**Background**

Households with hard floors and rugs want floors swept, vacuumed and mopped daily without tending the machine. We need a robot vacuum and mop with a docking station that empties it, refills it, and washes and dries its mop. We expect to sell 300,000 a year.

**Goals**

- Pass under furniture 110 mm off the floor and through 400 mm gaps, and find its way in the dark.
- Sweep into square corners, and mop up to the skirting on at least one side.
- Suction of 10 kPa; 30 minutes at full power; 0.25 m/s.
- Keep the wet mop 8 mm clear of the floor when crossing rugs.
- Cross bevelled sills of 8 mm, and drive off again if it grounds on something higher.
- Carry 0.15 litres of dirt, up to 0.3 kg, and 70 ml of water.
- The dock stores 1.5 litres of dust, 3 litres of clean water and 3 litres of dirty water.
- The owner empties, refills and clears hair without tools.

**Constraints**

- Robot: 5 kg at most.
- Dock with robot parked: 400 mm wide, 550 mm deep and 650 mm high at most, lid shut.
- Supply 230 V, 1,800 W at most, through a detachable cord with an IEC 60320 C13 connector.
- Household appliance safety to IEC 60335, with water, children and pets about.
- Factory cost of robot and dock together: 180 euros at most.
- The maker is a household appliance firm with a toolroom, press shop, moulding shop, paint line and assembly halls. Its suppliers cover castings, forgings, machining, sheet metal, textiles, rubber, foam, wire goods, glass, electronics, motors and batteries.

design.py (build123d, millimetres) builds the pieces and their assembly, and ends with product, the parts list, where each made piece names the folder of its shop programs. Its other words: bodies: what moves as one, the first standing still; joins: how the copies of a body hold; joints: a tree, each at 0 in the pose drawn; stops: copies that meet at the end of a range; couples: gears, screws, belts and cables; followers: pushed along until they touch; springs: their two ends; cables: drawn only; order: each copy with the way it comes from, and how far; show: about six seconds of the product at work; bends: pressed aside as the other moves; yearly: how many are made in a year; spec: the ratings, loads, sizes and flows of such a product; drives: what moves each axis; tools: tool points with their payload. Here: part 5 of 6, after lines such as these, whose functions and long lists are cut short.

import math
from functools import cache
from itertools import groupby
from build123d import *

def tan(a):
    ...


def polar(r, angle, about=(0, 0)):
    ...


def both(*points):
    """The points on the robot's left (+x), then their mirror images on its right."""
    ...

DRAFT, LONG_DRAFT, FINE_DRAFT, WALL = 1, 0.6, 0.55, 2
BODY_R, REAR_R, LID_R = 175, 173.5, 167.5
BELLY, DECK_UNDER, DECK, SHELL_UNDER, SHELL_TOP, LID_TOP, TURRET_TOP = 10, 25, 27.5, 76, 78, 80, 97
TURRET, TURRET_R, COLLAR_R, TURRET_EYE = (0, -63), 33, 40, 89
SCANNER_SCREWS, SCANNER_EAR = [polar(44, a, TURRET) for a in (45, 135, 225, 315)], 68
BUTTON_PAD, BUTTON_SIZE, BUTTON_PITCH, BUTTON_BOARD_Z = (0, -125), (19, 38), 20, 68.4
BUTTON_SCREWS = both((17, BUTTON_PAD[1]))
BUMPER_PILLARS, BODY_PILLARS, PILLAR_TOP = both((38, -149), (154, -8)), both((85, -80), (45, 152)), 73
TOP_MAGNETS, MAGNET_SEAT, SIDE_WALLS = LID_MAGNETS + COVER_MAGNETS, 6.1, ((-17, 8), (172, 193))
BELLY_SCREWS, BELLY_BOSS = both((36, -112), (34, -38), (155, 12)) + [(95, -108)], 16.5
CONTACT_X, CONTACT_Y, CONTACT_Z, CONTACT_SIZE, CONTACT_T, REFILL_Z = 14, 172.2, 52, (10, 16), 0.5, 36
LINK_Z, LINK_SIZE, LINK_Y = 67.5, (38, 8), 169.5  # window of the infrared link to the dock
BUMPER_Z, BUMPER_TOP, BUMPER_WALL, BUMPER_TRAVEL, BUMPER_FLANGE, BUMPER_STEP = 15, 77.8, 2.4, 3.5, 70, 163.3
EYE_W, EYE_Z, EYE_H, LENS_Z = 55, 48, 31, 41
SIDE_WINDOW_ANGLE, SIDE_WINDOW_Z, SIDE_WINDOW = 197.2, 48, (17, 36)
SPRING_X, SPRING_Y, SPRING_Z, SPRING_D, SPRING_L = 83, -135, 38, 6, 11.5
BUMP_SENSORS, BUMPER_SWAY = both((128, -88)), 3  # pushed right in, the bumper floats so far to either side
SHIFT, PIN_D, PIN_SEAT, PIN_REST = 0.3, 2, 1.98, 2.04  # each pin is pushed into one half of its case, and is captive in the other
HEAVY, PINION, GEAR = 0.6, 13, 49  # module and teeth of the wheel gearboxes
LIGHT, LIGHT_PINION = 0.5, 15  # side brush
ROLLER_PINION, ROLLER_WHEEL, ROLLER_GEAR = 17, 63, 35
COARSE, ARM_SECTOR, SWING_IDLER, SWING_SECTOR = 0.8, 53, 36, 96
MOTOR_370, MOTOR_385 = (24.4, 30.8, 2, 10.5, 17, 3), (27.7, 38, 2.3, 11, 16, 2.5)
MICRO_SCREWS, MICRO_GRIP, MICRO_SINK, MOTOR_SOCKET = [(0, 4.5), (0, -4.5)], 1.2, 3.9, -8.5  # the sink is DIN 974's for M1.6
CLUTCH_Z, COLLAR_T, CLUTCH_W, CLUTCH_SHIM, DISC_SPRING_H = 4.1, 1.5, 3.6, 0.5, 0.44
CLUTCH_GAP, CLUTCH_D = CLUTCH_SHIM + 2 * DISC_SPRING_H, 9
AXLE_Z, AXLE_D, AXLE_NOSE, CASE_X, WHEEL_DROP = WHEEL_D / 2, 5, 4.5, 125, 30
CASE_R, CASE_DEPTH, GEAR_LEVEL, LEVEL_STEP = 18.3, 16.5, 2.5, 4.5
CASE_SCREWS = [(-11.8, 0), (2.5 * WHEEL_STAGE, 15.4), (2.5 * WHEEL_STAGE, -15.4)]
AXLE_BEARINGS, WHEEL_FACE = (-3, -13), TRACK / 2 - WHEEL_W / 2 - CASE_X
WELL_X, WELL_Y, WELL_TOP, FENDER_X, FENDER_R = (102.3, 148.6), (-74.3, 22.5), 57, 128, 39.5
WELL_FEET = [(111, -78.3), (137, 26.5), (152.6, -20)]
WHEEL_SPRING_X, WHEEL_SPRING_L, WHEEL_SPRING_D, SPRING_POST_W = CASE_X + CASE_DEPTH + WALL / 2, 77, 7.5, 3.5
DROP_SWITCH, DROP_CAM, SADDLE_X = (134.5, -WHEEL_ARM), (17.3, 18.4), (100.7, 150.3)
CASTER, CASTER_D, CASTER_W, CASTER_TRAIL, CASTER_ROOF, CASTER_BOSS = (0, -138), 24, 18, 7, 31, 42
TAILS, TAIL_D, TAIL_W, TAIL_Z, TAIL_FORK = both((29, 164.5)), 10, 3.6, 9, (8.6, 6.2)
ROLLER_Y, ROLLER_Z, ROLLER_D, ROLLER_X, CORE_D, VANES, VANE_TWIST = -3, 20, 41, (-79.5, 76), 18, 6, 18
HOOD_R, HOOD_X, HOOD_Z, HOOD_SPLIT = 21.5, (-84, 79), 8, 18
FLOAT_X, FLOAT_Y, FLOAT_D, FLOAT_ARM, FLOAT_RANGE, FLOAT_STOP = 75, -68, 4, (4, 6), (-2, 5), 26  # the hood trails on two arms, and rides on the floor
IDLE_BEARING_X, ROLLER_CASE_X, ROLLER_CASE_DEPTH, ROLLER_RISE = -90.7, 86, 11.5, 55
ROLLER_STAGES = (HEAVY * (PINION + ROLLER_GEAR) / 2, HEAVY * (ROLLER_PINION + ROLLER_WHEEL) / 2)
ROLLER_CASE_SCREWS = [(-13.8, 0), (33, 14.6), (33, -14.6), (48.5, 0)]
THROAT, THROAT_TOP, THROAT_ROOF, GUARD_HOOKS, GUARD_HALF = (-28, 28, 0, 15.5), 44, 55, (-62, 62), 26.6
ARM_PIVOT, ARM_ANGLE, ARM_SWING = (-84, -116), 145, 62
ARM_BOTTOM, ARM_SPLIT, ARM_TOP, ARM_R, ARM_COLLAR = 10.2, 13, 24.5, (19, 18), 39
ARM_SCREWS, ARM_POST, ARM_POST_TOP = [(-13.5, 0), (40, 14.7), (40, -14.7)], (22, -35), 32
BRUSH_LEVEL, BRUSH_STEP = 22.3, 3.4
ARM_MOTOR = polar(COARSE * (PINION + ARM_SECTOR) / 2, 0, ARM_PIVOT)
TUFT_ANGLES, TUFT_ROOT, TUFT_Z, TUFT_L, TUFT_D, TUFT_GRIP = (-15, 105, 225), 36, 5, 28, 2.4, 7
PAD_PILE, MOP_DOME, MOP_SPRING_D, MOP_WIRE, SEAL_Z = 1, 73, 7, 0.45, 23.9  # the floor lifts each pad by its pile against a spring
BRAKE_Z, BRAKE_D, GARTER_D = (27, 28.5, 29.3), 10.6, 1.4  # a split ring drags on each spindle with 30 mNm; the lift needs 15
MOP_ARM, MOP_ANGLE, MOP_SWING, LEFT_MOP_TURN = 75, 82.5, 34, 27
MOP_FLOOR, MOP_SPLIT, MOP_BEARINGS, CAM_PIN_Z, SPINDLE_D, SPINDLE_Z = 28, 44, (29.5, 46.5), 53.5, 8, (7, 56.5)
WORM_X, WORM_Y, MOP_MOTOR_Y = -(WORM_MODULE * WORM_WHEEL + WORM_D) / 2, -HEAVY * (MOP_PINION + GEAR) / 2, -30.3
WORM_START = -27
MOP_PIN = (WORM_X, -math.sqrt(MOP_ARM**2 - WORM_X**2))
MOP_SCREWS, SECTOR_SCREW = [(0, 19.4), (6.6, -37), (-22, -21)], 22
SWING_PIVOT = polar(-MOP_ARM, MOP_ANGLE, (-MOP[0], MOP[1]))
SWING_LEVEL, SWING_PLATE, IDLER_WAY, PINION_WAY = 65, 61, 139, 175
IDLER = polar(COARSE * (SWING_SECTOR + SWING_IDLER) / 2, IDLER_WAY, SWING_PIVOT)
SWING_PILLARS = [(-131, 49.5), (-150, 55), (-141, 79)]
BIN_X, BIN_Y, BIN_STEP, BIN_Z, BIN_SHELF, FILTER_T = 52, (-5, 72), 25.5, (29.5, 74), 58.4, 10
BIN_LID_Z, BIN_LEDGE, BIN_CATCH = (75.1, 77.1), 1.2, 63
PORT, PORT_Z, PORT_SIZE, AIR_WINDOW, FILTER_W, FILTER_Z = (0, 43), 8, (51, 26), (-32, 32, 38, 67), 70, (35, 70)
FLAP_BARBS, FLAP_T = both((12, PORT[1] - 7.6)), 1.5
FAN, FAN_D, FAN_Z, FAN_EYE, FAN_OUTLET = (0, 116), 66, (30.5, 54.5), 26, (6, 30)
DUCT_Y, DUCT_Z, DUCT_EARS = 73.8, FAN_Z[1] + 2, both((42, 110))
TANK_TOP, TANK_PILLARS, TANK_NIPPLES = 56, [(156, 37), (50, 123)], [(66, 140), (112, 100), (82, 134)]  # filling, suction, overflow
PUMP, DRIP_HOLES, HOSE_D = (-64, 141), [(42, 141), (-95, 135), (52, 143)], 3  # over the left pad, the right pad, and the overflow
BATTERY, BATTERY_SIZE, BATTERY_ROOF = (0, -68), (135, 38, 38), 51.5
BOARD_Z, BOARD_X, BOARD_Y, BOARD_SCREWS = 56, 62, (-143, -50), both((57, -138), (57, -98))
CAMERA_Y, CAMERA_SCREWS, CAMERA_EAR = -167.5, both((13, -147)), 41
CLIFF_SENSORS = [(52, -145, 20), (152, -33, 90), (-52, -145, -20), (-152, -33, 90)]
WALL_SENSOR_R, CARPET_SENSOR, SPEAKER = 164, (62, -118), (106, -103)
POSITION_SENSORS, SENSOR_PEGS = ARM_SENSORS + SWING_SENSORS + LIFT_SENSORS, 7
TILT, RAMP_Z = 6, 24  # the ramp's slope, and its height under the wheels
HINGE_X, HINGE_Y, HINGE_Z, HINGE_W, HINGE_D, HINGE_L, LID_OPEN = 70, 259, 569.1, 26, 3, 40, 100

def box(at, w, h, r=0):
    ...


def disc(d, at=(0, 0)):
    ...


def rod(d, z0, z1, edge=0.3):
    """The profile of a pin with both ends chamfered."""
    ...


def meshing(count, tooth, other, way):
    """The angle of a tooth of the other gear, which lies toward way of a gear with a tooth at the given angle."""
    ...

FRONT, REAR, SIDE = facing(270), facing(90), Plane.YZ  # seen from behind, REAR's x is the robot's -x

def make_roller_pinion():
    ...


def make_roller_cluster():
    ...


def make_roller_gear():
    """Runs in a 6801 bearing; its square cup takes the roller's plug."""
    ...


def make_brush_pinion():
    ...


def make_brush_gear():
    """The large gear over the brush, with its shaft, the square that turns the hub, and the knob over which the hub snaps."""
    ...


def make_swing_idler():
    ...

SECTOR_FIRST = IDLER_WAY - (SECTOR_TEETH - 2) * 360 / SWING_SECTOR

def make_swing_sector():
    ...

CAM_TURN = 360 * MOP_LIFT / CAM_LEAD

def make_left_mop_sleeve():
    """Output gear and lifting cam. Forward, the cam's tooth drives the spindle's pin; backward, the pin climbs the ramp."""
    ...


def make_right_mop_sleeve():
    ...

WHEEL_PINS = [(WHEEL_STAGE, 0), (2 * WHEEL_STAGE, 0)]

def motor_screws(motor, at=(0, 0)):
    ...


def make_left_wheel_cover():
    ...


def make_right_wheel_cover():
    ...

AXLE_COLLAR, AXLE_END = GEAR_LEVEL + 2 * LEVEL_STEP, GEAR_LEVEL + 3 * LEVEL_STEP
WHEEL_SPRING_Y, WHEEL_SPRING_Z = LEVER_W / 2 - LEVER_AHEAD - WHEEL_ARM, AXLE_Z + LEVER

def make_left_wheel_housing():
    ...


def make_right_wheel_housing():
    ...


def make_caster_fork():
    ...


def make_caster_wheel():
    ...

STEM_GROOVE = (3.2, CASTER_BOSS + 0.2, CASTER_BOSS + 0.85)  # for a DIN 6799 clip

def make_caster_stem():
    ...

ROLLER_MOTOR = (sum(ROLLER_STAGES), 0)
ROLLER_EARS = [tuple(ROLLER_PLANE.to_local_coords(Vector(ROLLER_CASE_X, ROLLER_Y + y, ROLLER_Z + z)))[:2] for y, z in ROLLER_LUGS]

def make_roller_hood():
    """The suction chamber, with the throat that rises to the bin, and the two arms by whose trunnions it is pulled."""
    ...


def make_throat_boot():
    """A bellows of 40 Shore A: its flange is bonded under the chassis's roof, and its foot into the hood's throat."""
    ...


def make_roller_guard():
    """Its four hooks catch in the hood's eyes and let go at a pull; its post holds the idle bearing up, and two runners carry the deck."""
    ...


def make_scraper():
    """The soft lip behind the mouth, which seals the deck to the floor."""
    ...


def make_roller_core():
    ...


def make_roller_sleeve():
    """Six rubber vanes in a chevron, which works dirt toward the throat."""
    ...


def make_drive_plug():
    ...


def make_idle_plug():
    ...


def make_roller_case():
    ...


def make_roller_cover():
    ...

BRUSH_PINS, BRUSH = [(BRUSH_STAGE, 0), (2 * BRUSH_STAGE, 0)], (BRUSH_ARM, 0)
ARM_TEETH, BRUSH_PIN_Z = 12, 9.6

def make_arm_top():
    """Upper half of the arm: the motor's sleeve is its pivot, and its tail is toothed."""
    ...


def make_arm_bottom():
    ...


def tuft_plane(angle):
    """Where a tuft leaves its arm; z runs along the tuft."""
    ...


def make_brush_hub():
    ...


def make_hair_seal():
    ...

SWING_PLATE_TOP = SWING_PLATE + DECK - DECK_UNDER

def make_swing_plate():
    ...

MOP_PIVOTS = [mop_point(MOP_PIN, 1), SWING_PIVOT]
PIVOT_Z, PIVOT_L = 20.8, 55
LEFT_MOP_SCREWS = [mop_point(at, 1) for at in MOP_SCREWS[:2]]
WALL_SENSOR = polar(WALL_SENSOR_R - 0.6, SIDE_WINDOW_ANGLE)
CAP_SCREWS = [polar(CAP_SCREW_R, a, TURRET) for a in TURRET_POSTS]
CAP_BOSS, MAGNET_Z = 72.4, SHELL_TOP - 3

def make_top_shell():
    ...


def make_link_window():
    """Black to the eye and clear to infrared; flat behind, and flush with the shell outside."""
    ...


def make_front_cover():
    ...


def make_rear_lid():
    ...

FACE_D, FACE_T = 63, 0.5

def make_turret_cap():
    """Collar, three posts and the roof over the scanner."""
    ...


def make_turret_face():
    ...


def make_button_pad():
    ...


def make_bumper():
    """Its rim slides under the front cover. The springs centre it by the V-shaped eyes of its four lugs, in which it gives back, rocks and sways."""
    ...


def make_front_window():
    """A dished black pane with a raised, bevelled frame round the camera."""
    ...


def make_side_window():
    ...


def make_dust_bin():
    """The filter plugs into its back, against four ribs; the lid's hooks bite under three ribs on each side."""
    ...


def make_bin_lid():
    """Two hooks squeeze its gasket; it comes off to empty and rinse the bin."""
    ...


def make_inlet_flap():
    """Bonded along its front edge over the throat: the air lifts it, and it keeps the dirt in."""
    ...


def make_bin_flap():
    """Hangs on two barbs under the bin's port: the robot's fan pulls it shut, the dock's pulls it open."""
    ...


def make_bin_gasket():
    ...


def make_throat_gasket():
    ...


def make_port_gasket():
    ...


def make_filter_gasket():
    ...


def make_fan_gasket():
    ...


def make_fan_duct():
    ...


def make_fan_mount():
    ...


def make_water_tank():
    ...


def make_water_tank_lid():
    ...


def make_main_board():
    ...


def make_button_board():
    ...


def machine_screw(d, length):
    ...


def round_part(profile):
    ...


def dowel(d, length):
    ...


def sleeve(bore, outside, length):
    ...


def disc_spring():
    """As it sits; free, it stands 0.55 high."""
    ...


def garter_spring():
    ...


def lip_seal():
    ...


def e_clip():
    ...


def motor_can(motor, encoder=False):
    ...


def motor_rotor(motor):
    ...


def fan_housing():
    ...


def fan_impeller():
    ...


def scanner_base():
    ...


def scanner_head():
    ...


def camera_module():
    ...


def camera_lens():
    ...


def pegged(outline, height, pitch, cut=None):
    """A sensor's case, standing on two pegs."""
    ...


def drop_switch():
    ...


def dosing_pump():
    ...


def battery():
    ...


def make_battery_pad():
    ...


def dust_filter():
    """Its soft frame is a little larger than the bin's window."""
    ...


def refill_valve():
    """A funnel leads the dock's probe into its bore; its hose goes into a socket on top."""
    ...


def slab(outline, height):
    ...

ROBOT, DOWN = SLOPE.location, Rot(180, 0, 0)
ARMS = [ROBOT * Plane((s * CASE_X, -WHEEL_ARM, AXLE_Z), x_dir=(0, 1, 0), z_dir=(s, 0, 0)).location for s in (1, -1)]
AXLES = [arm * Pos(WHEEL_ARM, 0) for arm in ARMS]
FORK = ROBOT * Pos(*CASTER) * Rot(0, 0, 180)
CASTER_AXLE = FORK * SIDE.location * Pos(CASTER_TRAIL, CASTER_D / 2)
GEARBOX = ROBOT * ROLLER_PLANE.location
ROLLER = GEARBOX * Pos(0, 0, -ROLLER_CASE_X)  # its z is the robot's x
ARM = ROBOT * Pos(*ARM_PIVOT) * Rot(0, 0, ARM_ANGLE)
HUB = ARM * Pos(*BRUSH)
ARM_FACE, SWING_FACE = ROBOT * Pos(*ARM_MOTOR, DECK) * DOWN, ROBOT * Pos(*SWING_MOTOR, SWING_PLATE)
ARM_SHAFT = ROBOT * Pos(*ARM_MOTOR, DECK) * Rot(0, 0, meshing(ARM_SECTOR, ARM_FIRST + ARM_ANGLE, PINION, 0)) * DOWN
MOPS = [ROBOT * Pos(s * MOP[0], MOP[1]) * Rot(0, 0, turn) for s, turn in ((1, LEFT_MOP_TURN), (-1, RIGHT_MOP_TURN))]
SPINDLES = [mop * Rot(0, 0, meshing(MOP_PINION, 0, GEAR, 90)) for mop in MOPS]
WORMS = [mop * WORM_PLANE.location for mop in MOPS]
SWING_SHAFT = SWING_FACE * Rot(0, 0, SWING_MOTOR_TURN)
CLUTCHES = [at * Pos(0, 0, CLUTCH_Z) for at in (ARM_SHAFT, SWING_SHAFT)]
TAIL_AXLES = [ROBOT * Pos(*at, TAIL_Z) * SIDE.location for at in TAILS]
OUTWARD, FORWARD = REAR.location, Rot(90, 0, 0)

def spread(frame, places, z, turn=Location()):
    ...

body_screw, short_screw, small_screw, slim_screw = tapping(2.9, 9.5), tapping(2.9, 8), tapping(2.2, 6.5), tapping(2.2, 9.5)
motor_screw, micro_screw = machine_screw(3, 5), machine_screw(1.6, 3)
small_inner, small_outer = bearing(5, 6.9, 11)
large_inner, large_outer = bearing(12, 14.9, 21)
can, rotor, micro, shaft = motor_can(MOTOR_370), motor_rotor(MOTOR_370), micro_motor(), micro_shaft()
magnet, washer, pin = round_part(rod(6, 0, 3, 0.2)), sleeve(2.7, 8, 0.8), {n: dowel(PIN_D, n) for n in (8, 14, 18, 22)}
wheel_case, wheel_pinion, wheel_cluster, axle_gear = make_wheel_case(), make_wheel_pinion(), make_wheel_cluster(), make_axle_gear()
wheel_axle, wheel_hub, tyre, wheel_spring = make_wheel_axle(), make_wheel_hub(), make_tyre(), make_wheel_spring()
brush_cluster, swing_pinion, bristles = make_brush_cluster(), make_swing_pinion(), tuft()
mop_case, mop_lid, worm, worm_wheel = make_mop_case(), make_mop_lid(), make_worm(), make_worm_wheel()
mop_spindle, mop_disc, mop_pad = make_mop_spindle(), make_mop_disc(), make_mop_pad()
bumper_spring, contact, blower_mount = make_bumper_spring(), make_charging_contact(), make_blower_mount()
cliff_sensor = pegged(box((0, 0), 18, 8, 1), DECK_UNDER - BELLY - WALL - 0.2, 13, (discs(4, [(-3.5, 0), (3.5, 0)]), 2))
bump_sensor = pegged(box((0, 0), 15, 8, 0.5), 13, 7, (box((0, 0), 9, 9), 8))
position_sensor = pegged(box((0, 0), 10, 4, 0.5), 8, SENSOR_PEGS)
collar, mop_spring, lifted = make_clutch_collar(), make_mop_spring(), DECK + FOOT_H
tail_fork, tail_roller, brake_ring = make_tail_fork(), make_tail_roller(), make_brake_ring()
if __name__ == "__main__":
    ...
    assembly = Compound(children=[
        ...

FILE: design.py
        ROBOT * make_top_shell(),  # Top shell-1
        *[at * body_screw for at in spread(ROBOT, BUMPER_PILLARS + BODY_PILLARS, PILLAR_TOP + WALL)],  # Top screw
        ROBOT * make_front_cover(),  # Front cover-1
        ROBOT * make_rear_lid(),  # Rear lid-1
        *[at * magnet for at in spread(ROBOT, TOP_MAGNETS, MAGNET_Z)],  # Lid magnet
        *[at * magnet for at in spread(ROBOT, TOP_MAGNETS, MAGNET_Z - 3.1)],  # Shell magnet
        ROBOT * Pos(*TURRET) * make_turret_cap(),  # Turret cap-1
        ROBOT * Pos(*TURRET, TURRET_TOP - FACE_T) * make_turret_face(),  # Turret face-1
        *[at * small_screw for at in spread(ROBOT, CAP_SCREWS, CAP_BOSS - 1.8, DOWN)],  # Cap screw
        ROBOT * Pos(*TURRET) * scanner_base(),  # Scanner base-1
        ROBOT * Pos(*TURRET) * scanner_head(),  # Scanner head-1
        *[at * body_screw for at in spread(ROBOT, SCANNER_SCREWS, SCANNER_EAR - 2, DOWN)],  # Scanner screw
        ROBOT * Pos(*BUTTON_PAD) * make_button_pad(),  # Button pad-1
        ROBOT * Pos(0, 0, BUTTON_BOARD_Z) * make_button_board(),  # Button board-1
        *[at * small_screw for at in spread(ROBOT, BUTTON_SCREWS, BUTTON_BOARD_Z, DOWN)],  # Button board screw
        *[ROBOT * Plane((x, CONTACT_Y + CONTACT_T, CONTACT_Z), x_dir=(0, 0, 1), z_dir=(0, -1, 0)).location * contact for x in (CONTACT_X, -CONTACT_X)],  # Charging contact
        ROBOT * Pos(0, REAR_R - 0.12, REFILL_Z) * OUTWARD * refill_valve(),  # Refill valve-1
        ROBOT * make_link_window(),  # Link window-1
        ROBOT * Pos(0, LINK_Y - 1, LINK_Z) * FORWARD * slab(box((0, 0), *LINK_SIZE, 2), 6),  # Link module-1
        ROBOT * make_bumper(),  # Bumper-1
        ROBOT * make_front_window(),  # Front window-1
        ROBOT * Rot(0, 0, SIDE_WINDOW_ANGLE + 90) * make_side_window(),  # Side window-1
        *[ROBOT * Pos(x, SPRING_Y, SPRING_Z) * FORWARD * bumper_spring for x in (SPRING_X, -SPRING_X)],  # Bumper spring

        *[arm * wheel_case for arm in ARMS],  # Wheel case
        ARMS[0] * make_left_wheel_cover(),  # Left wheel cover-1
        ARMS[1] * make_right_wheel_cover(),  # Right wheel cover-1
        *[at * small_screw for arm in ARMS for at in spread(arm, CASE_SCREWS, CASE_DEPTH + WALL)],  # Wheel cover screw
        *[arm * motor_can(MOTOR_370, True) for arm in ARMS],  # Wheel motor
        *[arm * rotor for arm in ARMS],  # Wheel rotor
        *[at * motor_screw for arm in ARMS for at in spread(arm, motor_screws(MOTOR_370), WALL)],  # Wheel motor screw
        *[arm * Pos(0, 0, GEAR_LEVEL - 0.2) * wheel_pinion for arm in ARMS],  # Wheel pinion
        *[arm * Pos(*at, GEAR_LEVEL + k * LEVEL_STEP) * wheel_cluster for arm in ARMS for k, at in enumerate(WHEEL_PINS)],  # Wheel cluster
        *[at * pin[18] for arm in ARMS for at in spread(arm, WHEEL_PINS, 1)],  # Wheel gear pin
        *[axle * Pos(0, 0, AXLE_COLLAR) * axle_gear for axle in AXLES],  # Axle gear
        *[axle * wheel_axle for axle in AXLES],  # Wheel axle
        *[axle * Pos(0, 0, z) * small_inner for axle in AXLES for z in AXLE_BEARINGS],  # Axle bearing inner
        *[axle * Pos(0, 0, z) * small_outer for axle in AXLES for z in AXLE_BEARINGS],  # Axle bearing outer
        *[axle * Pos(0, 0, WHEEL_FACE) * wheel_hub for axle in AXLES],  # Wheel hub
        *[axle * Pos(0, 0, WHEEL_FACE) * tyre for axle in AXLES],  # Tyre
        ROBOT * make_left_wheel_housing(),  # Left wheel housing-1
        ROBOT * make_right_wheel_housing(),  # Right wheel housing-1
        *[at * body_screw for at in spread(ROBOT, both(*WELL_FEET), lifted)],  # Housing screw
        *[ROBOT * Pos(x, WHEEL_SPRING_Y, WHEEL_SPRING_Z) * OUTWARD * wheel_spring for x in (WHEEL_SPRING_X, -WHEEL_SPRING_X)],  # Wheel spring
        *[at * drop_switch() for at in spread(ROBOT, both(DROP_SWITCH), WELL_TOP, Rot(0, 0, 90))],  # Drop switch
        *[at * round_part(rod(2.4, AXLE_Z + DROP_CAM[0] - WELL_TOP, 3.95)) for at in spread(ROBOT, both(DROP_SWITCH), WELL_TOP)],  # Drop plunger
        FORK * make_caster_fork(),  # Caster fork-1
        FORK * make_caster_stem(),  # Caster stem-1
        FORK * Pos(0, 0, STEM_GROOVE[1] + 0.02) * e_clip(),  # Caster clip-1
        CASTER_AXLE * make_caster_wheel(),  # Caster wheel-1
        CASTER_AXLE * Pos(0, 0, -12) * dowel(3, 24),  # Caster axle-1
        *[at * tail_fork for at in spread(ROBOT, TAILS, 0)],  # Tail fork
        *[at * tail_roller for at in TAIL_AXLES],  # Tail roller
        *[at * Pos(0, 0, -4) * pin[8] for at in TAIL_AXLES],  # Tail pin
        *[at * slim_screw for at in spread(ROBOT, TAILS, DECK)],  # Tail screw

        ROBOT * make_roller_hood(),  # Roller hood-1
        ROBOT * make_throat_boot(),  # Throat boot-1
        ROBOT * make_roller_guard(),  # Roller guard-1
        ROBOT * Pos(0, ROLLER_Y) * make_scraper(),  # Scraper-1
        ROLLER * Pos(0, 0, ROLLER_X[0]) * make_roller_core(),  # Roller core-1
        ROLLER * Pos(0, 0, sum(ROLLER_X) / 2) * make_roller_sleeve(),  # Roller sleeve-1
        ROLLER * Pos(0, 0, ROLLER_X[1]) * make_drive_plug(),  # Drive plug-1
        ROLLER * Pos(0, 0, ROLLER_X[0]) * DOWN * make_idle_plug(),  # Idle plug-1
        ROLLER * Pos(0, 0, IDLE_BEARING_X) * small_inner,  # Idle bearing inner-1
        ROLLER * Pos(0, 0, IDLE_BEARING_X) * small_outer,  # Idle bearing outer-1
        GEARBOX * make_roller_case(),  # Roller case-1
        GEARBOX * make_roller_cover(),  # Roller cover-1
        *[at * small_screw for at in spread(GEARBOX, ROLLER_CASE_SCREWS, ROLLER_CASE_DEPTH + WALL)],  # Roller cover screw
        *[at * small_screw for at in spread(GEARBOX, ROLLER_EARS, WALL)],  # Roller case screw
        GEARBOX * Pos(0, 0, -3) * large_inner,  # Cup bearing inner-1
        GEARBOX * Pos(0, 0, -3) * large_outer,  # Cup bearing outer-1
        GEARBOX * make_roller_gear(),  # Roller gear-1
        GEARBOX * Pos(ROLLER_STAGES[0], 0, ROLLER_CASE_DEPTH - 0.5) * DOWN * make_roller_cluster(),  # Roller cluster-1
        GEARBOX * Pos(ROLLER_STAGES[0], 0, -1.7) * pin[14],  # Roller gear pin-1
        GEARBOX * Pos(*ROLLER_MOTOR) * motor_can(MOTOR_385),  # Roller motor-1
        GEARBOX * Pos(*ROLLER_MOTOR) * motor_rotor(MOTOR_385),  # Roller rotor-1
        GEARBOX * Pos(*ROLLER_MOTOR, 6.6) * make_roller_pinion(),  # Roller pinion-1
        *[at * machine_screw(2.5, 5) for at in spread(GEARBOX, motor_screws(MOTOR_385, ROLLER_MOTOR), WALL)],  # Roller motor screw

        ARM * make_arm_top(),  # Arm top-1
        ARM * make_arm_bottom(),  # Arm bottom-1
        *[at * small_screw for at in spread(ARM, ARM_SCREWS, ARM_BOTTOM + 0.8, DOWN)],  # Arm screw
        ARM * Pos(0, 0, ARM_TOP) * DOWN * can,  # Brush motor-1
        ARM * Pos(0, 0, ARM_TOP) * DOWN * rotor,  # Brush rotor-1
        *[at * motor_screw for at in spread(ARM, motor_screws(MOTOR_370), ARM_TOP - 1.8, DOWN)],  # Brush motor screw
        ARM * Pos(0, 0, BRUSH_LEVEL + 0.2) * DOWN * make_brush_pinion(),  # Brush pinion-1
        *[ARM * Pos(*at, BRUSH_LEVEL - k * BRUSH_STEP) * DOWN * brush_cluster for k, at in enumerate(BRUSH_PINS)],  # Brush cluster
        *[at * pin[14] for at in spread(ARM, BRUSH_PINS, BRUSH_PIN_Z)],  # Brush gear pin
        HUB * make_brush_gear(),  # Brush gear-1
        HUB * Pos(0, 0, 9) * sleeve(7, 9, 3),  # Brush bush-1
        HUB * Pos(0, 0, 8) * make_hair_seal(),  # Hair seal-1
        HUB * make_brush_hub(),  # Brush hub-1
        *[HUB * tuft_plane(a).location * bristles for a in TUFT_ANGLES],  # Bristle tuft
        ARM * Pos(*polar(*ARM_POST), ARM_POST_TOP + 0.2) * washer,  # Post washer-1
        ARM * Pos(*polar(*ARM_POST), ARM_POST_TOP + 1) * small_screw,  # Post screw-1
        ARM_FACE * micro,  # Arm motor-1
        ARM_SHAFT * shaft,  # Arm motor shaft-1
        *[at * micro_screw for at in spread(ARM_FACE, MICRO_SCREWS, MICRO_GRIP)],  # Arm motor screw

        *[mop * mop_case for mop in MOPS],  # Mop case
        *[mop * mop_lid for mop in MOPS],  # Mop lid
        *[at * small_screw for mop in MOPS for at in spread(mop, MOP_SCREWS, MOP_SPLIT + WALL)],  # Mop lid screw
        *[at * Pos(0, 0, MOP_MOTOR_Y) * can for at in WORMS],  # Mop motor
        *[at * Pos(0, 0, MOP_MOTOR_Y) * rotor for at in WORMS],  # Mop rotor
        *[at * Pos(0, 0, WORM_START) * worm for at in WORMS],  # Worm
        *[mop * Pos(0, WORM_Y) * worm_wheel for mop in MOPS],  # Worm wheel
        *[mop * Pos(0, WORM_Y, MOP_FLOOR + 1) * pin[22] for mop in MOPS],  # Worm wheel pin
        SPINDLES[0] * make_left_mop_sleeve(),  # Left mop sleeve-1
        SPINDLES[1] * make_right_mop_sleeve(),  # Right mop sleeve-1
        *[mop * Pos(0, 0, z) * large_inner for mop in MOPS for z in MOP_BEARINGS],  # Mop bearing inner
        *[mop * Pos(0, 0, z) * large_outer for mop in MOPS for z in MOP_BEARINGS],  # Mop bearing outer
        *[mop * Pos(0, 0, SEAL_Z) * lip_seal() for mop in MOPS],  # Spindle seal
        *[mop * brake_ring for mop in MOPS],  # Brake ring
        *[mop * Pos(0, 0, BRAKE_Z[1] - GARTER_D / 2) * garter_spring() for mop in MOPS],  # Garter spring
        *[at * mop_spindle for at in SPINDLES],  # Mop spindle
        *[at * SIDE.location * Pos(0, CAM_PIN_Z, -3.9) * sleeve(1.2, PIN_D + 0.04, 10) for at in SPINDLES],  # Cam pin
        *[mop * Pos(0, 0, SPINDLE_Z[1]) * mop_spring for mop in MOPS],  # Mop spring
        *[at * mop_disc for at in SPINDLES],  # Mop disc
        *[at * Pos(0, 0, SPINDLE_Z[0] - 3) * magnet for at in SPINDLES],  # Disc magnet
        *[at * Pos(0, 0, -PAD_PILE) * mop_pad for at in SPINDLES],  # Mop pad
        *[at * dowel(4, PIVOT_L) for at in spread(ROBOT, MOP_PIVOTS, PIVOT_Z)],  # Mop pivot
        *[at * slim_screw for at in spread(ROBOT, LEFT_MOP_SCREWS, DECK_UNDER, DOWN)],  # Mop unit screw
        ROBOT * Pos(*SWING_PIVOT, SWING_LEVEL) * make_swing_sector(),  # Swing sector-1
        MOPS[1] * Pos(WORM_X, MOP_PIN[1] + SECTOR_SCREW, SWING_LEVEL + 3.5) * slim_screw,  # Sector screw-1
        ROBOT * make_swing_plate(),  # Swing plate-1
        *[at * body_screw for at in spread(ROBOT, SWING_PILLARS, SWING_PLATE_TOP)],  # Swing plate screw
        ROBOT * Pos(*IDLER, SWING_LEVEL) * Rot(0, 0, meshing(SWING_SECTOR, SECTOR_FIRST, SWING_IDLER, IDLER_WAY)) * make_swing_idler(),  # Swing idler-1
        ROBOT * Pos(*IDLER, SWING_LEVEL + 3.7) * washer,  # Idler washer-1
        ROBOT * Pos(*IDLER, SWING_LEVEL + 4.5) * small_screw,  # Idler screw-1
        SWING_FACE * micro,  # Swing motor-1
        SWING_SHAFT * shaft,  # Swing motor shaft-1
        *[at * micro_screw for at in spread(SWING_FACE, MICRO_SCREWS, MICRO_GRIP)],  # Swing motor screw
        *[at * swing_pinion for at in CLUTCHES],  # Swing pinion
        *[at * Pos(0, 0, z) * collar for at in CLUTCHES for z in (-COLLAR_T, CLUTCH_W + CLUTCH_GAP)],  # Clutch collar
        *[at * Pos(0, 0, CLUTCH_W) * sleeve(3.2, CLUTCH_D, CLUTCH_SHIM) for at in CLUTCHES],  # Clutch washer
        *[at * Pos(0, 0, z) * turn * disc_spring() for at in CLUTCHES for z, turn in ((CLUTCH_W + CLUTCH_SHIM, Location()), (CLUTCH_W + CLUTCH_GAP, DOWN))],  # Clutch spring

        ROBOT * make_dust_bin(),  # Dust bin-1
        ROBOT * make_bin_lid(),  # Bin lid-1
        ROBOT * Pos(0, sum(BIN_Y) / 2, BIN_LID_Z[0]) * DOWN * make_bin_gasket(),  # Bin gasket-1
        ROBOT * Pos(0, (THROAT[2] + THROAT[3]) / 2 - 0.5, BIN_SHELF + WALL + 1) * make_inlet_flap(),  # Inlet flap-1
        ROBOT * Pos(0, 0, BIN_Z[0] - FLAP_T) * make_bin_flap(),  # Bin flap-1
        ROBOT * dust_filter(),  # Filter-1
        ROBOT * Pos(0, (THROAT[2] + THROAT[3]) / 2, THROAT_ROOF + WALL) * make_throat_gasket(),  # Throat gasket-1
        ROBOT * Pos(*PORT, DECK) * make_port_gasket(),  # Port gasket-1
        ROBOT * Pos(0, DUCT_Y, sum(AIR_WINDOW[2:]) / 2) * FORWARD * make_filter_gasket(),  # Filter gasket-1
        ROBOT * make_fan_duct(),  # Fan duct-1
        ROBOT * Pos(*FAN, DUCT_Z) * DOWN * make_fan_gasket(),  # Fan gasket-1
        *[at * body_screw for at in spread(ROBOT, DUCT_EARS, DUCT_Z + WALL)],  # Fan duct screw
        ROBOT * Pos(*FAN) * make_fan_mount(),  # Fan mount-1
        ROBOT * Pos(*FAN) * fan_housing(),  # Fan housing-1
        ROBOT * Pos(*FAN) * fan_impeller(),  # Fan impeller-1
        ROBOT * make_water_tank(),  # Water tank-1
        ROBOT * make_water_tank_lid(),  # Water tank lid-1
        *[at * body_screw for at in spread(ROBOT, TANK_PILLARS, TANK_TOP + WALL)],  # Tank screw
        ROBOT * Pos(*PUMP, DECK) * dosing_pump(),  # Dosing pump-1
        ROBOT * Pos(*BATTERY, BELLY + WALL) * battery(),  # Battery-1
        ROBOT * Pos(*BATTERY, BATTERY_ROOF - 2) * make_battery_pad(),  # Battery pad-1
        ROBOT * Pos(0, 0, BOARD_Z) * make_main_board(),  # Main board-1
        *[at * body_screw for at in spread(ROBOT, BOARD_SCREWS, BOARD_Z + 1.6)],  # Board screw
        ROBOT * camera_module(),  # Camera-1
        ROBOT * Pos(0, CAMERA_Y + 2, LENS_Z) * FORWARD * camera_lens(),  # Camera lens-1
        *[at * body_screw for at in spread(ROBOT, CAMERA_SCREWS, CAMERA_EAR + 2)],  # Camera screw
        *[ROBOT * Pos(x, y, DECK_UNDER) * Rot(0, 0, a) * DOWN * cliff_sensor for x, y, a in CLIFF_SENSORS],  # Cliff sensor
        *[at * bump_sensor for at in spread(ROBOT, BUMP_SENSORS, DECK)],  # Bump sensor
        *[ROBOT * Pos(x, y, DECK) * Rot(0, 0, a) * position_sensor for x, y, a in POSITION_SENSORS],  # Position sensor
        ROBOT * Pos(*WALL_SENSOR, DECK) * Rot(0, 0, SIDE_WINDOW_ANGLE + 90) * pegged(box((0, 0), 11, 4.6, 0.5), 35, 7),  # Wall sensor-1
        ROBOT * Pos(*CARPET_SENSOR, DECK_UNDER) * DOWN * pegged(disc(16), DECK_UNDER - BELLY - WALL - 0.2, 12),  # Carpet sensor-1
        ROBOT * Pos(*SPEAKER, DECK) * Rot(0, 0, 45) * pegged(disc(26), 9, 18, (disc(21), 1.5)),  # Speaker-1
    ])


# ---------------------------------------------------------------- product
def spot(frame, *point):
    return list((frame * Pos(*point)).position)


def way(frame, *direction):
    return list((frame * Pos(*direction)).position - frame.position)


def copies(name, first, last=None):
    """Copies first to last of a piece; with one number."""
    return [f"{name}-{k}" for k in (range(first, last + 1) if last else range(1, first + 1))]


def share(name, side, count):
    """The left (1) or right (2) module's copies of a piece of which each has count."""
    return copies(name, (side - 1) * count + 1, side * count)


def one(*names, n=1):
    return [f"{name}-{n}" for name in names]


def made(material, finish, *names, **more):
    return {name: {"folder": name.lower().replace(" ", "_"), "material": material, "finish": finish, **more} for name in names}


def stock(standard, *names):
    return {name: {"bought": standard} for name in names}


def unit(what, finish, material, grams, **more):
    return {"bought": what, "finish": finish, "material": material, "grams": grams, **more}


def tapped(d, pitch, places, depth):
    return [{"male": False, "d": d, "pitch": pitch, "from": [*at, 0], "to": [*at, -depth]} for at in places]


def motor(name, moving, what, grams, threads):
    return {name: unit(what, "zinc steel", "steel", grams - 1, threads=threads), moving: unit(what, "steel", "steel", 1)}


def hinge(name, on, moves, frame, at=(0, 0, 0), **more):
    return {"name": name, "type": "hinge", "on": on, "moves": moves, "at": spot(frame, *at), "axis": way(frame, 0, 0, 1), **more}


def geared(follows, drive, ratio, *between):
    return {"follows": follows, "drive": drive, "ratio": ratio, "between": list(between)}


def joined(how, holder, *held):
    return [[name, holder, how] for name in held]


def put(names, frame=Location(), toward=(0, 0, 1), travel=60, **more):
    return {"put": [names] if isinstance(names, str) else names, "from": way(frame, *toward), "travel": travel, **more}


def along(name, frame, *moves):
    return {"put": [name], "path": [way(frame, *move) for move in moves]}


def aside(name, first, *steps):
    return {"group": name, "steps": [{"put": [first] if isinstance(first, str) else first}, *steps]}


UP, UNDER, AHEAD, BEHIND, HERE = (0, 0, 1), (0, 0, -1), (0, -1, 0), (0, 1, 0), Location()
WHITE, GREY, BLACK, NATURAL = "#f1f3f2 plastic", "#8d9396 plastic", "#17181a plastic", "#e8e4d4 plastic"
SIDES = ((1, "left"), (2, "right"))
M3_HOLES, MICRO_HOLES = tapped(3, 0.5, motor_screws(MOTOR_370), 4), tapped(1.6, 0.35, MICRO_SCREWS, 2.6)

PIECES = {
    **made("ABS", WHITE, "Chassis", "Bottom cover", "Top shell", "Front cover", "Rear lid", "Left wheel housing", "Right wheel housing", "Arm bottom", "Mop disc", "Fan duct"),
    **made("ABS", WHITE, "Suction duct", "Ramp", "Wash tray", "Strainer", "Ribbed panel", "Upper shell", "Dock lid"),
    **made("ABS V0", WHITE, "Base plate", "Dock base", "Dock frame", "Tank deck"),
    **made("ABS V0", GREY, "Splash cover", "Bag box", "Bag door", "Bulkhead", "Dryer manifold"),
    **made("ABS", GREY, "Roller hood", "Roller guard", "Roller core", "Drive plug", "Idle plug", "Bin lid"),
    **made("ABS", BLACK, "Wheel hub", "Roller case", "Roller cover"),
    **made("ABS", "clear", "Dust bin"),
    **made("ABS", "#b4bfc1 plastic", "Top rim"),
    **made("ABS", "chrome", "Trim band"),
    **made("PC-ABS", WHITE, "Bumper"),
    **made("PC", WHITE, "Turret cap"),
    **made("PC", BLACK, "Front window", "Side window", "Beacon window", "Link window"),
    **made("PA6-GF30", BLACK, "Wheel case", "Left wheel cover", "Right wheel cover"),
    **made("PA6-GF30", GREY, "Mop case", "Mop lid", "Swing plate"),
    **made("PA6", WHITE, "Arm top"),
    **made("PA6", BLACK, "Caster fork", "Caster wheel", "Tail fork"),
    **made("PA6", NATURAL, "Wheel pinion", "Roller pinion", "Brush pinion", "Swing idler", "Worm wheel"),
    **made("acetal (POM)", NATURAL, "Wheel cluster", "Axle gear", "Roller cluster", "Roller gear", "Brush cluster", "Brush gear", "Swing pinion", "Swing sector"),
    **made("acetal (POM)", NATURAL, "Left mop sleeve", "Right mop sleeve", "Brake ring", "Tail roller"),
    **made("PP", "#cfdde4 plastic", "Water tank", "Water tank lid", "Dirty tank", "Clean tank", "Dock tank lid", "Tank handle", "Standpipe"),
    **made("PVC", GREY, "Riser"),
    **made("TPE", "black rubber", "Tyre", "Scraper"),
    **made("rubber NR", "#d8552a rubber", "Roller sleeve"),
    **made("rubber EPDM", "black rubber", "Fan mount", "Blower mount", "Pump sleeve", "Bin flap", "Inlet flap", "Duct plug", "Throat boot"),

    **made("TPU", "#e9ebea rubber", "Brush hub"),
    **made("silicone", "#bcc3c4 rubber", "Button pad", "Port seal"),
    **made("foam", "#2b2b2b foam", "Bin gasket", "Throat gasket", "Port gasket", "Filter gasket", "Fan gasket", "Door gasket", "Tank gasket", "Battery pad"),
    **made("felt", "#8e8f93 felt", "Mop pad", "Hair seal"),
    **made("aluminium 5052-H32", "aluminium", "Turret face"),
    **made("stainless steel 304", "stainless steel", "Charging contact", "Wheel spring", "Bumper spring", "Mop spring"),
    **made("stainless steel 430", "stainless steel", "Mop spindle"),
    **made("cold-heading steel C10C", "zinc steel", "Wheel axle", "Caster stem"),
    **made("brass C360", "brass", "Worm"),
    **made("brass C260", "brass", "Clutch collar"),
    **made("FR4", "#1d5a34 plastic", "Main board", "Button board", "Dock board"),
    **stock("TAPPING 2.9x9.5", "Unit screw", "Plate screw", "Frame screw", "Mains unit screw", "Splash cover screw", "Box screw", "Deck screw", "Rim screw", "Bottom screw"),
    **stock("TAPPING 2.9x9.5", "Top screw", "Scanner screw", "Housing screw", "Swing plate screw", "Fan duct screw", "Tank screw", "Board screw", "Camera screw"),
    **stock("TAPPING 2.9x8", "Dock board screw"),
    **stock("TAPPING 2.2x6.5", "Cap screw", "Button board screw", "Wheel cover screw", "Roller cover screw", "Roller case screw", "Arm screw", "Post screw"),
    **stock("TAPPING 2.2x6.5", "Mop lid screw", "Idler screw"),
    **stock("TAPPING 2.2x9.5", "Mop unit screw", "Sector screw", "Tail screw"),
    **stock("ISO7045 M3x5", "Wheel motor screw", "Brush motor screw"),  # all motor screws have a locking patch
    **stock("ISO7045 M2.5x5", "Roller motor screw"),
    **stock("ISO7045 M1.6x3", "Arm motor screw", "Swing motor screw"),
    **stock("ISO2338 2x14", "Brush gear pin", "Roller gear pin"),
    **stock("ISO2338 2x18", "Wheel gear pin"),
    **stock("ISO2338 2x22", "Worm wheel pin"),
    **stock("ISO2338 2x8", "Tail pin"),
    **stock("ISO2338 3x24", "Caster axle"),
    **stock("ISO2338 3x40", "Hinge pin"),
    **stock("WOOD 3x10", "Shell screw"),
    **stock("ISO2338 4x55", "Mop pivot"),
    **stock("DIN6799 3.2", "Caster clip"),
    **dict.fromkeys(("Axle bearing inner", "Axle bearing outer", "Idle bearing inner", "Idle bearing outer"), unit("stainless ball bearing 685 2RS, 5 x 11 x 5", "stainless steel", "stainless steel 420", 1)),
    **dict.fromkeys(("Cup bearing inner", "Cup bearing outer", "Mop bearing inner", "Mop bearing outer"), unit("stainless ball bearing 6801 2RS, 12 x 21 x 5", "stainless steel", "stainless steel 420", 3)),
    **stock("MAGNET 6x3", "Deck magnet", "Panel magnet", "Lid magnet", "Shell magnet", "Disc magnet", "Tank magnet"),
    **motor("Wheel motor", "Wheel rotor", "brushed motor 370, 14.4 V 5 W, 4300 rpm, with knurled shaft and two-channel Hall encoder", 58, M3_HOLES),
    **motor("Brush motor", "Brush rotor", "brushed motor 370, 14.4 V 2 W, 8700 rpm, with knurled shaft", 52, M3_HOLES),
    **motor("Mop motor", "Mop rotor", "brushed motor 370, 14.4 V 8 W, 4700 rpm, with a front ball bearing", 52, M3_HOLES),
    **motor("Roller motor", "Roller rotor", "brushed motor 385, 14.4 V 18 W, 13000 rpm, with knurled shaft", 80, tapped(2.5, 0.45, motor_screws(MOTOR_385), 4)),
    **motor("Arm motor", "Arm motor shaft", "micro gear motor N20, 12 V 0.8 W, 298:1", 11, MICRO_HOLES),
    **motor("Swing motor", "Swing motor shaft", "micro gear motor N20, 12 V 0.8 W, 298:1", 11, MICRO_HOLES),
    "Cam pin": unit("slotted spring pin ISO 8752 2 x 10", "blackened steel", "spring steel", 0.2),
    "Clutch washer": unit("hardened shim ring 3.2 x 9 x 0.5", "steel", "spring steel", 0.2),
    "Clutch spring": unit("disc spring DIN 2093 8 x 3.2 x 0.3", "blackened steel", "spring steel", 0.1),
    "Garter spring": unit("garter spring 1.4 x 9.5, stretched to 5 N", "stainless steel", "stainless spring steel 301", 0.2),
    "Post washer": unit("washer DIN 9021 M2.5", "zinc steel", "steel", 0.3),
    "Idler washer": unit("washer DIN 9021 M2.5", "zinc steel", "steel", 0.3),
    "Brush bush": unit("sintered bronze bush 7 x 9 x 3", "bronze", "sintered bronze", 0.5),
    "Spindle seal": unit("lip seal 8 x 14 x 3 NBR", "black rubber", "rubber NBR", 0.5),
    "Bristle tuft": unit("nylon bristle tuft 35 mm", "#e3e3df plastic", "PA6", 0.3, flexible=True),
    "Fan housing": unit("brushless suction fan motor 14.4 V 60 W 12 kPa with driver", BLACK, "PBT-GF30", 125),
    "Fan impeller": unit("brushless suction fan motor 14.4 V 60 W 12 kPa with driver", GREY, "PBT-GF30", 35),
    "Scanner base": unit("laser scanner 360 degrees, 5 V 2 W, with motor", BLACK, "PC", 115),
    "Scanner head": unit("laser scanner 360 degrees, 5 V 2 W, with motor", "#c2301c plastic", "PC", 55),
    "Camera": unit("camera module with structured light and processor, 5 V 3 W", "#0c0c0e plastic", "PC", 38),
    "Camera lens": unit("camera module with structured light and processor, 5 V 3 W", "#55595e plastic", "glass", 1),
    "Battery": unit("lithium-ion pack 14.4 V 6000 mAh 15 A, 8 x 18650, with protection, thermistor and socket", "#2456b8 plastic", "PVC", 425),
    "Filter": unit("pleated filter E11 in a soft frame, 70 x 35 x 10", "#f4f1e6 plastic", "paper", 12),
    "Dosing pump": unit("dosing pump 5 V 1 W with two outlets", BLACK, "ABS", 35),
    "Refill valve": unit("check valve 8 mm", GREY, "ABS", 1),
    "Cliff sensor": unit("infrared cliff sensor 3.3 V", BLACK, "PC", 3),
    "Bump sensor": unit("slotted light barrier 3.3 V", BLACK, "PC", 1),
    **dict.fromkeys(("Position sensor", "Bag sensor"), unit("reflective light barrier 3.3 V", BLACK, "PC", 0.5)),
    "Link module": unit("infrared docking module 3.3 V with two receivers and an emitter", BLACK, "PC", 3),
    "Wall sensor": unit("infrared wall sensor 3.3 V", BLACK, "PC", 4),
    "Carpet sensor": unit("ultrasonic carpet sensor 3.3 V", BLACK, "ABS", 4),
    "Drop switch": unit("microswitch 30 V 0.1 A", BLACK, "PBT-GF30", 1),
    "Drop plunger": unit("microswitch 30 V 0.1 A", "#c0281e plastic", "acetal (POM)", 0.1),
    "Speaker": unit("speaker 8 ohm 1 W", BLACK, "ABS", 10),
    "Water pump": unit("diaphragm water pump 20 V 6 W", GREY, "PP", 130),
    "Water heater": unit("flow heater 230 V 1000 W in a PPS bracket, with thermostat, thermal fuse and outlet thermistor", "stainless steel", "stainless steel 304", 190),
    "Water valve": unit("twin solenoid valve 20 V 2 x 4 W, one inlet, both outlets normally closed", BLACK, "PP", 110),
    "Flow meter": unit("turbine flow meter 3.3 V, 0.05 to 0.8 l/min", GREY, "PP", 15),
    "Level probe": unit("water level probe with two stainless electrodes 3.3 V", GREY, "ABS", 2),
    "Tank sensor": unit("Hall switch 3.3 V", BLACK, "PC", 0.5),
    "Vacuum switch": unit("in-line vacuum switch 15 kPa, 30 V 0.1 A", BLACK, "ABS", 6),
    "Dryer": unit("drying fan with PTC air heater 230 V 100 W, thermostat and thermal fuse", BLACK, "PBT-GF30 V0", 190),
    "Blower": unit("vacuum blower 230 V 650 W with thermal cut-out", "zinc steel", "steel", 950),
    "Air pump": unit("diaphragm air pump 20 V 5 W", GREY, "PP", 90),
    "Mains unit": unit("enclosed power supply 230 V to 20 V 3 A, fused, with three switched mains outputs", GREY, "PC V0", 230),
    "Mains inlet": unit("snap-in inlet IEC 60320 C14 with fuse 10 A", BLACK, "PA6 V0", 18),
    "Dust bag": unit("nonwoven dust bag 2 l with collar and handle", "#f4f1e6 fabric", "fabric", 30),
    "Bag elbow": unit("rubber elbow 32 mm", "black rubber", "rubber EPDM", 30),
    "Drain elbow": unit("hose elbow 8 mm", GREY, "ABS", 1),
    "Wash spout": unit("jet nozzle 6 mm, 30 degrees down", GREY, "ABS", 1),
    "Spill spout": unit("hose nipple 6 mm", GREY, "ABS", 1),
    "Refill nozzle": unit("silicone filling nozzle 8 mm", "#bcc3c4 rubber", "silicone", 1),
    "Tank seal": unit("silicone tank coupling 12 mm", "#bcc3c4 rubber", "silicone", 4),
    "Tank valve": unit("self-closing tank valve 12 mm", GREY, "PP", 3),
    "Float valve": unit("float valve 12 mm", GREY, "PP", 8),
    "Charging pin": unit("spring-loaded charging pin 20 V 3 A, with a knurled press-in shank", "brass", "brass C360", 3),
    "Beacon": unit("infrared docking beacon module 5 V with receiver", BLACK, "PC", 5),
    "Status light": unit("LED indicator with light pipe 5 V", "#9aa3a6 plastic", "PC", 1),
}

BODIES = {
    "dock": one("Base plate"),
    "dock lid": one("Dock lid") + copies("Hinge pin", 2),
    "chassis": [
        *one("Chassis", "Bottom cover", "Top shell", "Front cover", "Rear lid", "Turret cap", "Turret face", "Scanner base", "Button pad", "Button board", "Refill valve"),
        *one("Left wheel housing", "Right wheel housing", "Throat boot", "Link window", "Link module", "Bin gasket", "Inlet flap"),
        *one("Arm motor", "Mop case", "Mop lid", "Mop motor", "Worm wheel pin", "Spindle seal", "Brake ring", "Garter spring", "Swing plate", "Idler washer", "Idler screw", "Swing motor"),
        *one("Dust bin", "Bin lid", "Bin flap", "Filter", "Throat gasket", "Port gasket", "Filter gasket", "Fan duct", "Fan gasket", "Fan mount", "Fan housing", "Water tank", "Water tank lid", "Dosing pump"),
        *one("Battery", "Battery pad", "Main board", "Camera", "Camera lens", "Wall sensor", "Carpet sensor", "Speaker"),
        *[c for name in ("Button board screw", "Charging contact", "Bumper spring", "Wheel spring", "Drop switch", "Tail fork", "Tail pin", "Tail screw") for c in copies(name, 2)],
        *[c for name in ("Arm motor screw", "Mop bearing outer", "Mop pivot", "Mop unit screw", "Swing motor screw", "Fan duct screw", "Tank screw", "Camera screw", "Bump sensor") for c in copies(name, 2)],
        *[c for name in ("Cap screw", "Mop lid screw", "Swing plate screw") for c in copies(name, 3)],
        *[c for name in ("Scanner screw", "Board screw", "Cliff sensor") for c in copies(name, 4)],
        *copies("Lid magnet", 6), *copies("Shell magnet", 6), *copies("Position sensor", 6), "Mop spring-1", *copies("Housing screw", 6), *copies("Bottom screw", len(BELLY_SCREWS)), *copies("Top screw", 8),
    ],
    "bumper": one("Bumper", "Front window", "Side window"),
    "caster fork": one("Caster fork", "Caster stem", "Caster clip", "Caster axle"),
    "caster wheel": one("Caster wheel"),
    "roller deck": [
        *one("Roller hood", "Roller guard", "Scraper", "Idle bearing outer", "Roller case", "Roller cover", "Cup bearing outer", "Roller gear pin", "Roller motor"),
        *copies("Roller case screw", 2), *copies("Roller motor screw", 2), *copies("Roller cover screw", 4),
    ],
    "roller": one("Roller core", "Roller sleeve", "Drive plug", "Idle plug", "Idle bearing inner", "Cup bearing inner", "Roller gear"),
    "roller cluster": one("Roller cluster"),
    "roller rotor": one("Roller rotor", "Roller pinion"),
    "brush arm": one("Arm top", "Arm bottom", "Brush motor", "Brush bush", "Post washer", "Post screw") + copies("Arm screw", 3) + copies("Brush motor screw", 2) + copies("Brush gear pin", 2),
    "brush rotor": one("Brush rotor", "Brush pinion"),
    "first brush cluster": one("Brush cluster"),
    "second brush cluster": one("Brush cluster", n=2),
    "side brush": one("Brush gear", "Hair seal", "Brush hub") + copies("Bristle tuft", 3),
    "arm pinion": one("Arm motor shaft", "Swing pinion", "Clutch washer") + copies("Clutch collar", 2) + copies("Clutch spring", 2),
    "mop arm": one("Mop case", "Mop lid", "Mop motor", "Worm wheel pin", "Spindle seal", "Brake ring", "Garter spring", "Mop spring", n=2) + one("Swing sector", "Sector screw") + share("Mop lid screw", 2, 3) + share("Mop bearing outer", 2, 2),
    "swing idler": one("Swing idler"),
    "swing pinion": ["Swing motor shaft-1", "Swing pinion-2", "Clutch washer-2"] + copies("Clutch collar", 3, 4) + copies("Clutch spring", 3, 4),
    "scanner head": one("Scanner head"),
    "impeller": one("Fan impeller"),
}

ROLL_OUT = 430  # the robot leaves the dock, and tips level about the line where the ramp's plane meets the floor
BUMPER_ROCK = 0.5  # one end in, the other out
OUT, PADS_UP = {"travel.slide": ROLL_OUT, "travel.turn": TILT}, {"left mop lift.turn": CAM_TURN, "right mop lift.turn": -CAM_TURN}
JOINTS = [
    {"name": "dock lid", "type": "hinge", "on": "dock", "moves": "dock lid", "at": [0, HINGE_Y, HINGE_Z], "axis": [-1, 0, 0], "range": [0, LID_OPEN], "holds_by": "hand"},
    {"name": "travel", "type": "turn-slide", "on": "dock", "moves": "chassis", "at": [0, -RAMP_Z / tan(TILT), 0], "axis": [0, -1, 0], "about": [-1, 0, 0],
     "range": {"slide": [0, ROLL_OUT], "turn": [0, TILT]}, "after": {**PADS_UP, "travel.slide": ROLL_OUT}, "lifts_off": True, "comes_out": True},  # it drives out on its wheels and levels off the ramp
    {"name": "bumper", "type": "turn-slide", "on": "chassis", "moves": "bumper", "at": spot(ROBOT, 0, BUMPER_PILLARS[1][1], BUMPER_FLANGE), "axis": way(ROBOT, *BEHIND), "about": way(ROBOT, *UP),
     "range": {"slide": [0, BUMPER_TRAVEL], "turn": [-BUMPER_ROCK, BUMPER_ROCK]}, "after": {"bumper.slide": BUMPER_TRAVEL / 2}},
    hinge("caster swivel", "chassis", "caster fork", FORK, (0, 0, CASTER_ROOF)),
    hinge("caster wheel", "caster fork", "caster wheel", CASTER_AXLE),
    hinge("roller deck", "chassis", "roller deck", ROBOT * SIDE.location, (FLOAT_Y, HOOD_SPLIT, 0), range=list(FLOAT_RANGE), lifted=True, after=OUT, holds_by="load"),
    hinge("roller", "roller deck", "roller", GEARBOX),
    hinge("roller cluster", "roller deck", "roller cluster", GEARBOX, (ROLLER_STAGES[0], 0, 6)),
    hinge("roller rotor", "roller deck", "roller rotor", GEARBOX, (*ROLLER_MOTOR, 0)),
    hinge("brush arm", "chassis", "brush arm", ARM, (0, 0, DECK), range=[0, ARM_SWING]),
    hinge("arm pinion", "chassis", "arm pinion", ROBOT, (*ARM_MOTOR, DECK)),
    hinge("side brush", "brush arm", "side brush", HUB, (0, 0, ARM_SPLIT), after=OUT),
    hinge("second brush cluster", "brush arm", "second brush cluster", ARM, (*BRUSH_PINS[1], 16)),
    hinge("first brush cluster", "brush arm", "first brush cluster", ARM, (*BRUSH_PINS[0], 19)),
    hinge("brush rotor", "brush arm", "brush rotor", ARM, (0, 0, ARM_TOP)),
    hinge("mop swing", "chassis", "mop arm", ROBOT, (*SWING_PIVOT, MOP_SPLIT), range=[0, MOP_SWING], after=OUT),
    hinge("swing idler", "chassis", "swing idler", ROBOT, (*IDLER, SWING_LEVEL)),
    hinge("swing pinion", "chassis", "swing pinion", SWING_SHAFT),
    hinge("scanner", "chassis", "scanner head", ROBOT, (*TURRET, 68)),
    hinge("fan", "chassis", "impeller", ROBOT, (*FAN, FAN_Z[0] + 5)),
]

COUPLES = [
    geared("roller cluster", "roller", -ROLLER_GEAR / PINION, "Roller cluster-1", "Roller gear-1"),
    geared("roller rotor", "roller cluster", -ROLLER_WHEEL / ROLLER_PINION, "Roller pinion-1", "Roller cluster-1"),
    geared("arm pinion", "brush arm", -ARM_SECTOR / PINION, "Swing pinion-1", "Arm top-1"),
    geared("second brush cluster", "side brush", -GEAR / LIGHT_PINION, "Brush cluster-2", "Brush gear-1"),
    geared("first brush cluster", "second brush cluster", -GEAR / LIGHT_PINION, "Brush cluster-1", "Brush cluster-2"),
    geared("brush rotor", "first brush cluster", -GEAR / LIGHT_PINION, "Brush pinion-1", "Brush cluster-1"),
    geared("swing idler", "mop swing", -SWING_SECTOR / SWING_IDLER, "Swing idler-1", "Swing sector-1"),
    geared("swing pinion", "swing idler", -SWING_IDLER / PINION, "Swing pinion-2", "Swing idler-1"),
]

DRIVES = [
    {"joint": "roller", "by": one("Roller motor", "Roller rotor"), "rated": 0.08, "peak": 0.22, "speed": 7800},
    {"joint": "brush arm", "by": one("Arm motor", "Arm motor shaft"), "rated": 0.2, "peak": 0.4, "speed": 90},  # both swings peak where their clutch slips
    {"joint": "side brush", "by": one("Brush motor", "Brush rotor"), "rated": 0.05, "peak": 0.2, "speed": 1500},
    {"joint": "mop swing", "by": one("Swing motor", "Swing motor shaft"), "rated": 0.35, "peak": 0.75, "speed": 45},
    {"joint": "scanner", "by": one("Scanner base", "Scanner head"), "rated": 0.003, "peak": 0.01, "speed": 1980},
    {"joint": "fan", "by": one("Fan housing", "Fan impeller"), "rated": 0.01, "peak": 0.02, "speed": 270000},
]

JOINS = [
    *joined("weld", "Base plate-1", "Suction duct-1"),
    *joined("press", "Suction duct-1", "Port seal-1"),
    *joined("press", "Base plate-1", "Duct plug-1"),
    *joined("glue", "Suction duct-1", "Riser-1"),
    *joined("rests", "Base plate-1", "Ramp-1"),
    *joined("rests", "Dock base-1", "Wash tray-1", "Strainer-1"),
    *joined("press", "Dock base-1", "Refill nozzle-1", *copies("Charging pin", 2)),
    *joined("glue", "Dock base-1", *one("Beacon window", "Wash spout", "Spill spout", "Drain elbow", "Level probe", "Dryer manifold")),
    *joined("glue", "Beacon window-1", "Beacon-1"),
    *joined("glue", "Dock frame-1", "Trim band-1"),
    *joined("snap", "Dock frame-1", "Mains inlet-1"),
    *joined("press", "Pump sleeve-1", "Dock frame-1", "Air pump-1"),
    *joined("press", "Bag box-1", *one("Blower mount", "Bag elbow", "Dust bag")),
    *joined("snap", "Bag box-1", "Bag door-1"),
    *joined("glue", "Bag box-1", "Bulkhead-1", "Bag sensor-1"),
    *joined("glue", "Bulkhead-1", "Vacuum switch-1"),
    *joined("press", "Blower-1", *copies("Blower mount", 2)),
    *joined("glue", "Bag door-1", "Door gasket-1"),
    *joined("press", "Tank deck-1", *copies("Tank seal", 3)),
    *joined("glue", "Tank deck-1", *copies("Deck magnet", 2), *copies("Tank sensor", 2)),
    *joined("glue", "Ribbed panel-1", *copies("Panel magnet", 2)),
    *joined("weld", "Dirty tank-1", *copies("Standpipe", 2)),
    *joined("weld", "Standpipe-2", "Float valve-1"),
    *joined("weld", "Clean tank-1", "Tank valve-1"),
    *joined("rests", "Tank deck-1", "Dirty tank-1", "Clean tank-1"),
    *joined("glue", "Upper shell-1", "Status light-1"),
    *joined("press", "Dock lid-1", *copies("Hinge pin", 2)),
    *joined("glue", "Top shell-1", "Refill valve-1", "Link window-1", *copies("Shell magnet", 6), *copies("Charging contact", 2)),
    *joined("glue", "Link window-1", "Link module-1"),
    *joined("glue", "Rear lid-1", *copies("Lid magnet", 4)),
    *joined("glue", "Front cover-1", *copies("Lid magnet", 5, 6)),
    *[[*pair, "magnet"] for pair in zip(copies("Lid magnet", 6), copies("Shell magnet", 6))],
    *joined("glue", "Turret cap-1", "Turret face-1"),
    *joined("glue", "Bumper-1", "Front window-1", "Side window-1"),
    *joined("press", "Caster fork-1", "Caster stem-1", "Caster axle-1"),
    *joined("snap", "Caster stem-1", "Caster clip-1"),
    *joined("snap", "Roller hood-1", "Roller guard-1"),
    *joined("glue", "Roller guard-1", "Scraper-1"),
    *joined("glue", "Roller core-1", "Roller sleeve-1"),
    *joined("glue", "Roller core-1", "Drive plug-1", "Idle plug-1"),
    *joined("press", "Idle plug-1", "Idle bearing inner-1"),
    *joined("press", "Roller gear-1", "Cup bearing inner-1"),
    *joined("press", "Roller case-1", "Cup bearing outer-1", "Roller gear pin-1"),
    *joined("press", "Roller rotor-1", "Roller pinion-1"),
    *joined("press", "Brush rotor-1", "Brush pinion-1"),
    *joined("press", "Arm top-1", *copies("Brush gear pin", 2)),
    *joined("press", "Arm bottom-1", "Brush bush-1"),
    *joined("snap", "Brush gear-1", "Brush hub-1"),
    *[["Brush hub-1", tuft, "overmould"] for tuft in copies("Bristle tuft", 3)],
    *joined("press", "Arm motor shaft-1", *copies("Clutch collar", 2)),
    *joined("press", "Swing motor shaft-1", *copies("Clutch collar", 3, 4)),
    *joined("snap", "Dust bin-1", "Bin lid-1"),
    *joined("glue", "Bin lid-1", "Bin gasket-1"),
    *joined("glue", "Dust bin-1", "Inlet flap-1"),
    *joined("press", "Dust bin-1", "Filter-1"),
    *joined("rests", "Chassis-1", "Dust bin-1"),
    *joined("snap", "Dust bin-1", "Bin flap-1"),
    *joined("glue", "Fan duct-1", "Filter gasket-1", "Fan gasket-1"),
    *joined("glue", "Chassis-1", *one("Port gasket", "Throat gasket", "Throat boot", "Battery pad")),
    *joined("press", "Fan mount-1", "Fan housing-1"),
    *joined("weld", "Water tank-1", "Water tank lid-1"),
    *joined("glue", "Chassis-1", *one("Dosing pump", "Wall sensor", "Carpet sensor", "Speaker"), *copies("Cliff sensor", 4), *copies("Bump sensor", 2), *copies("Position sensor", 6)),  # taped, on their pegs
    *joined("press", "Chassis-1", "Fan mount-1", *copies("Mop pivot", 2)),
]
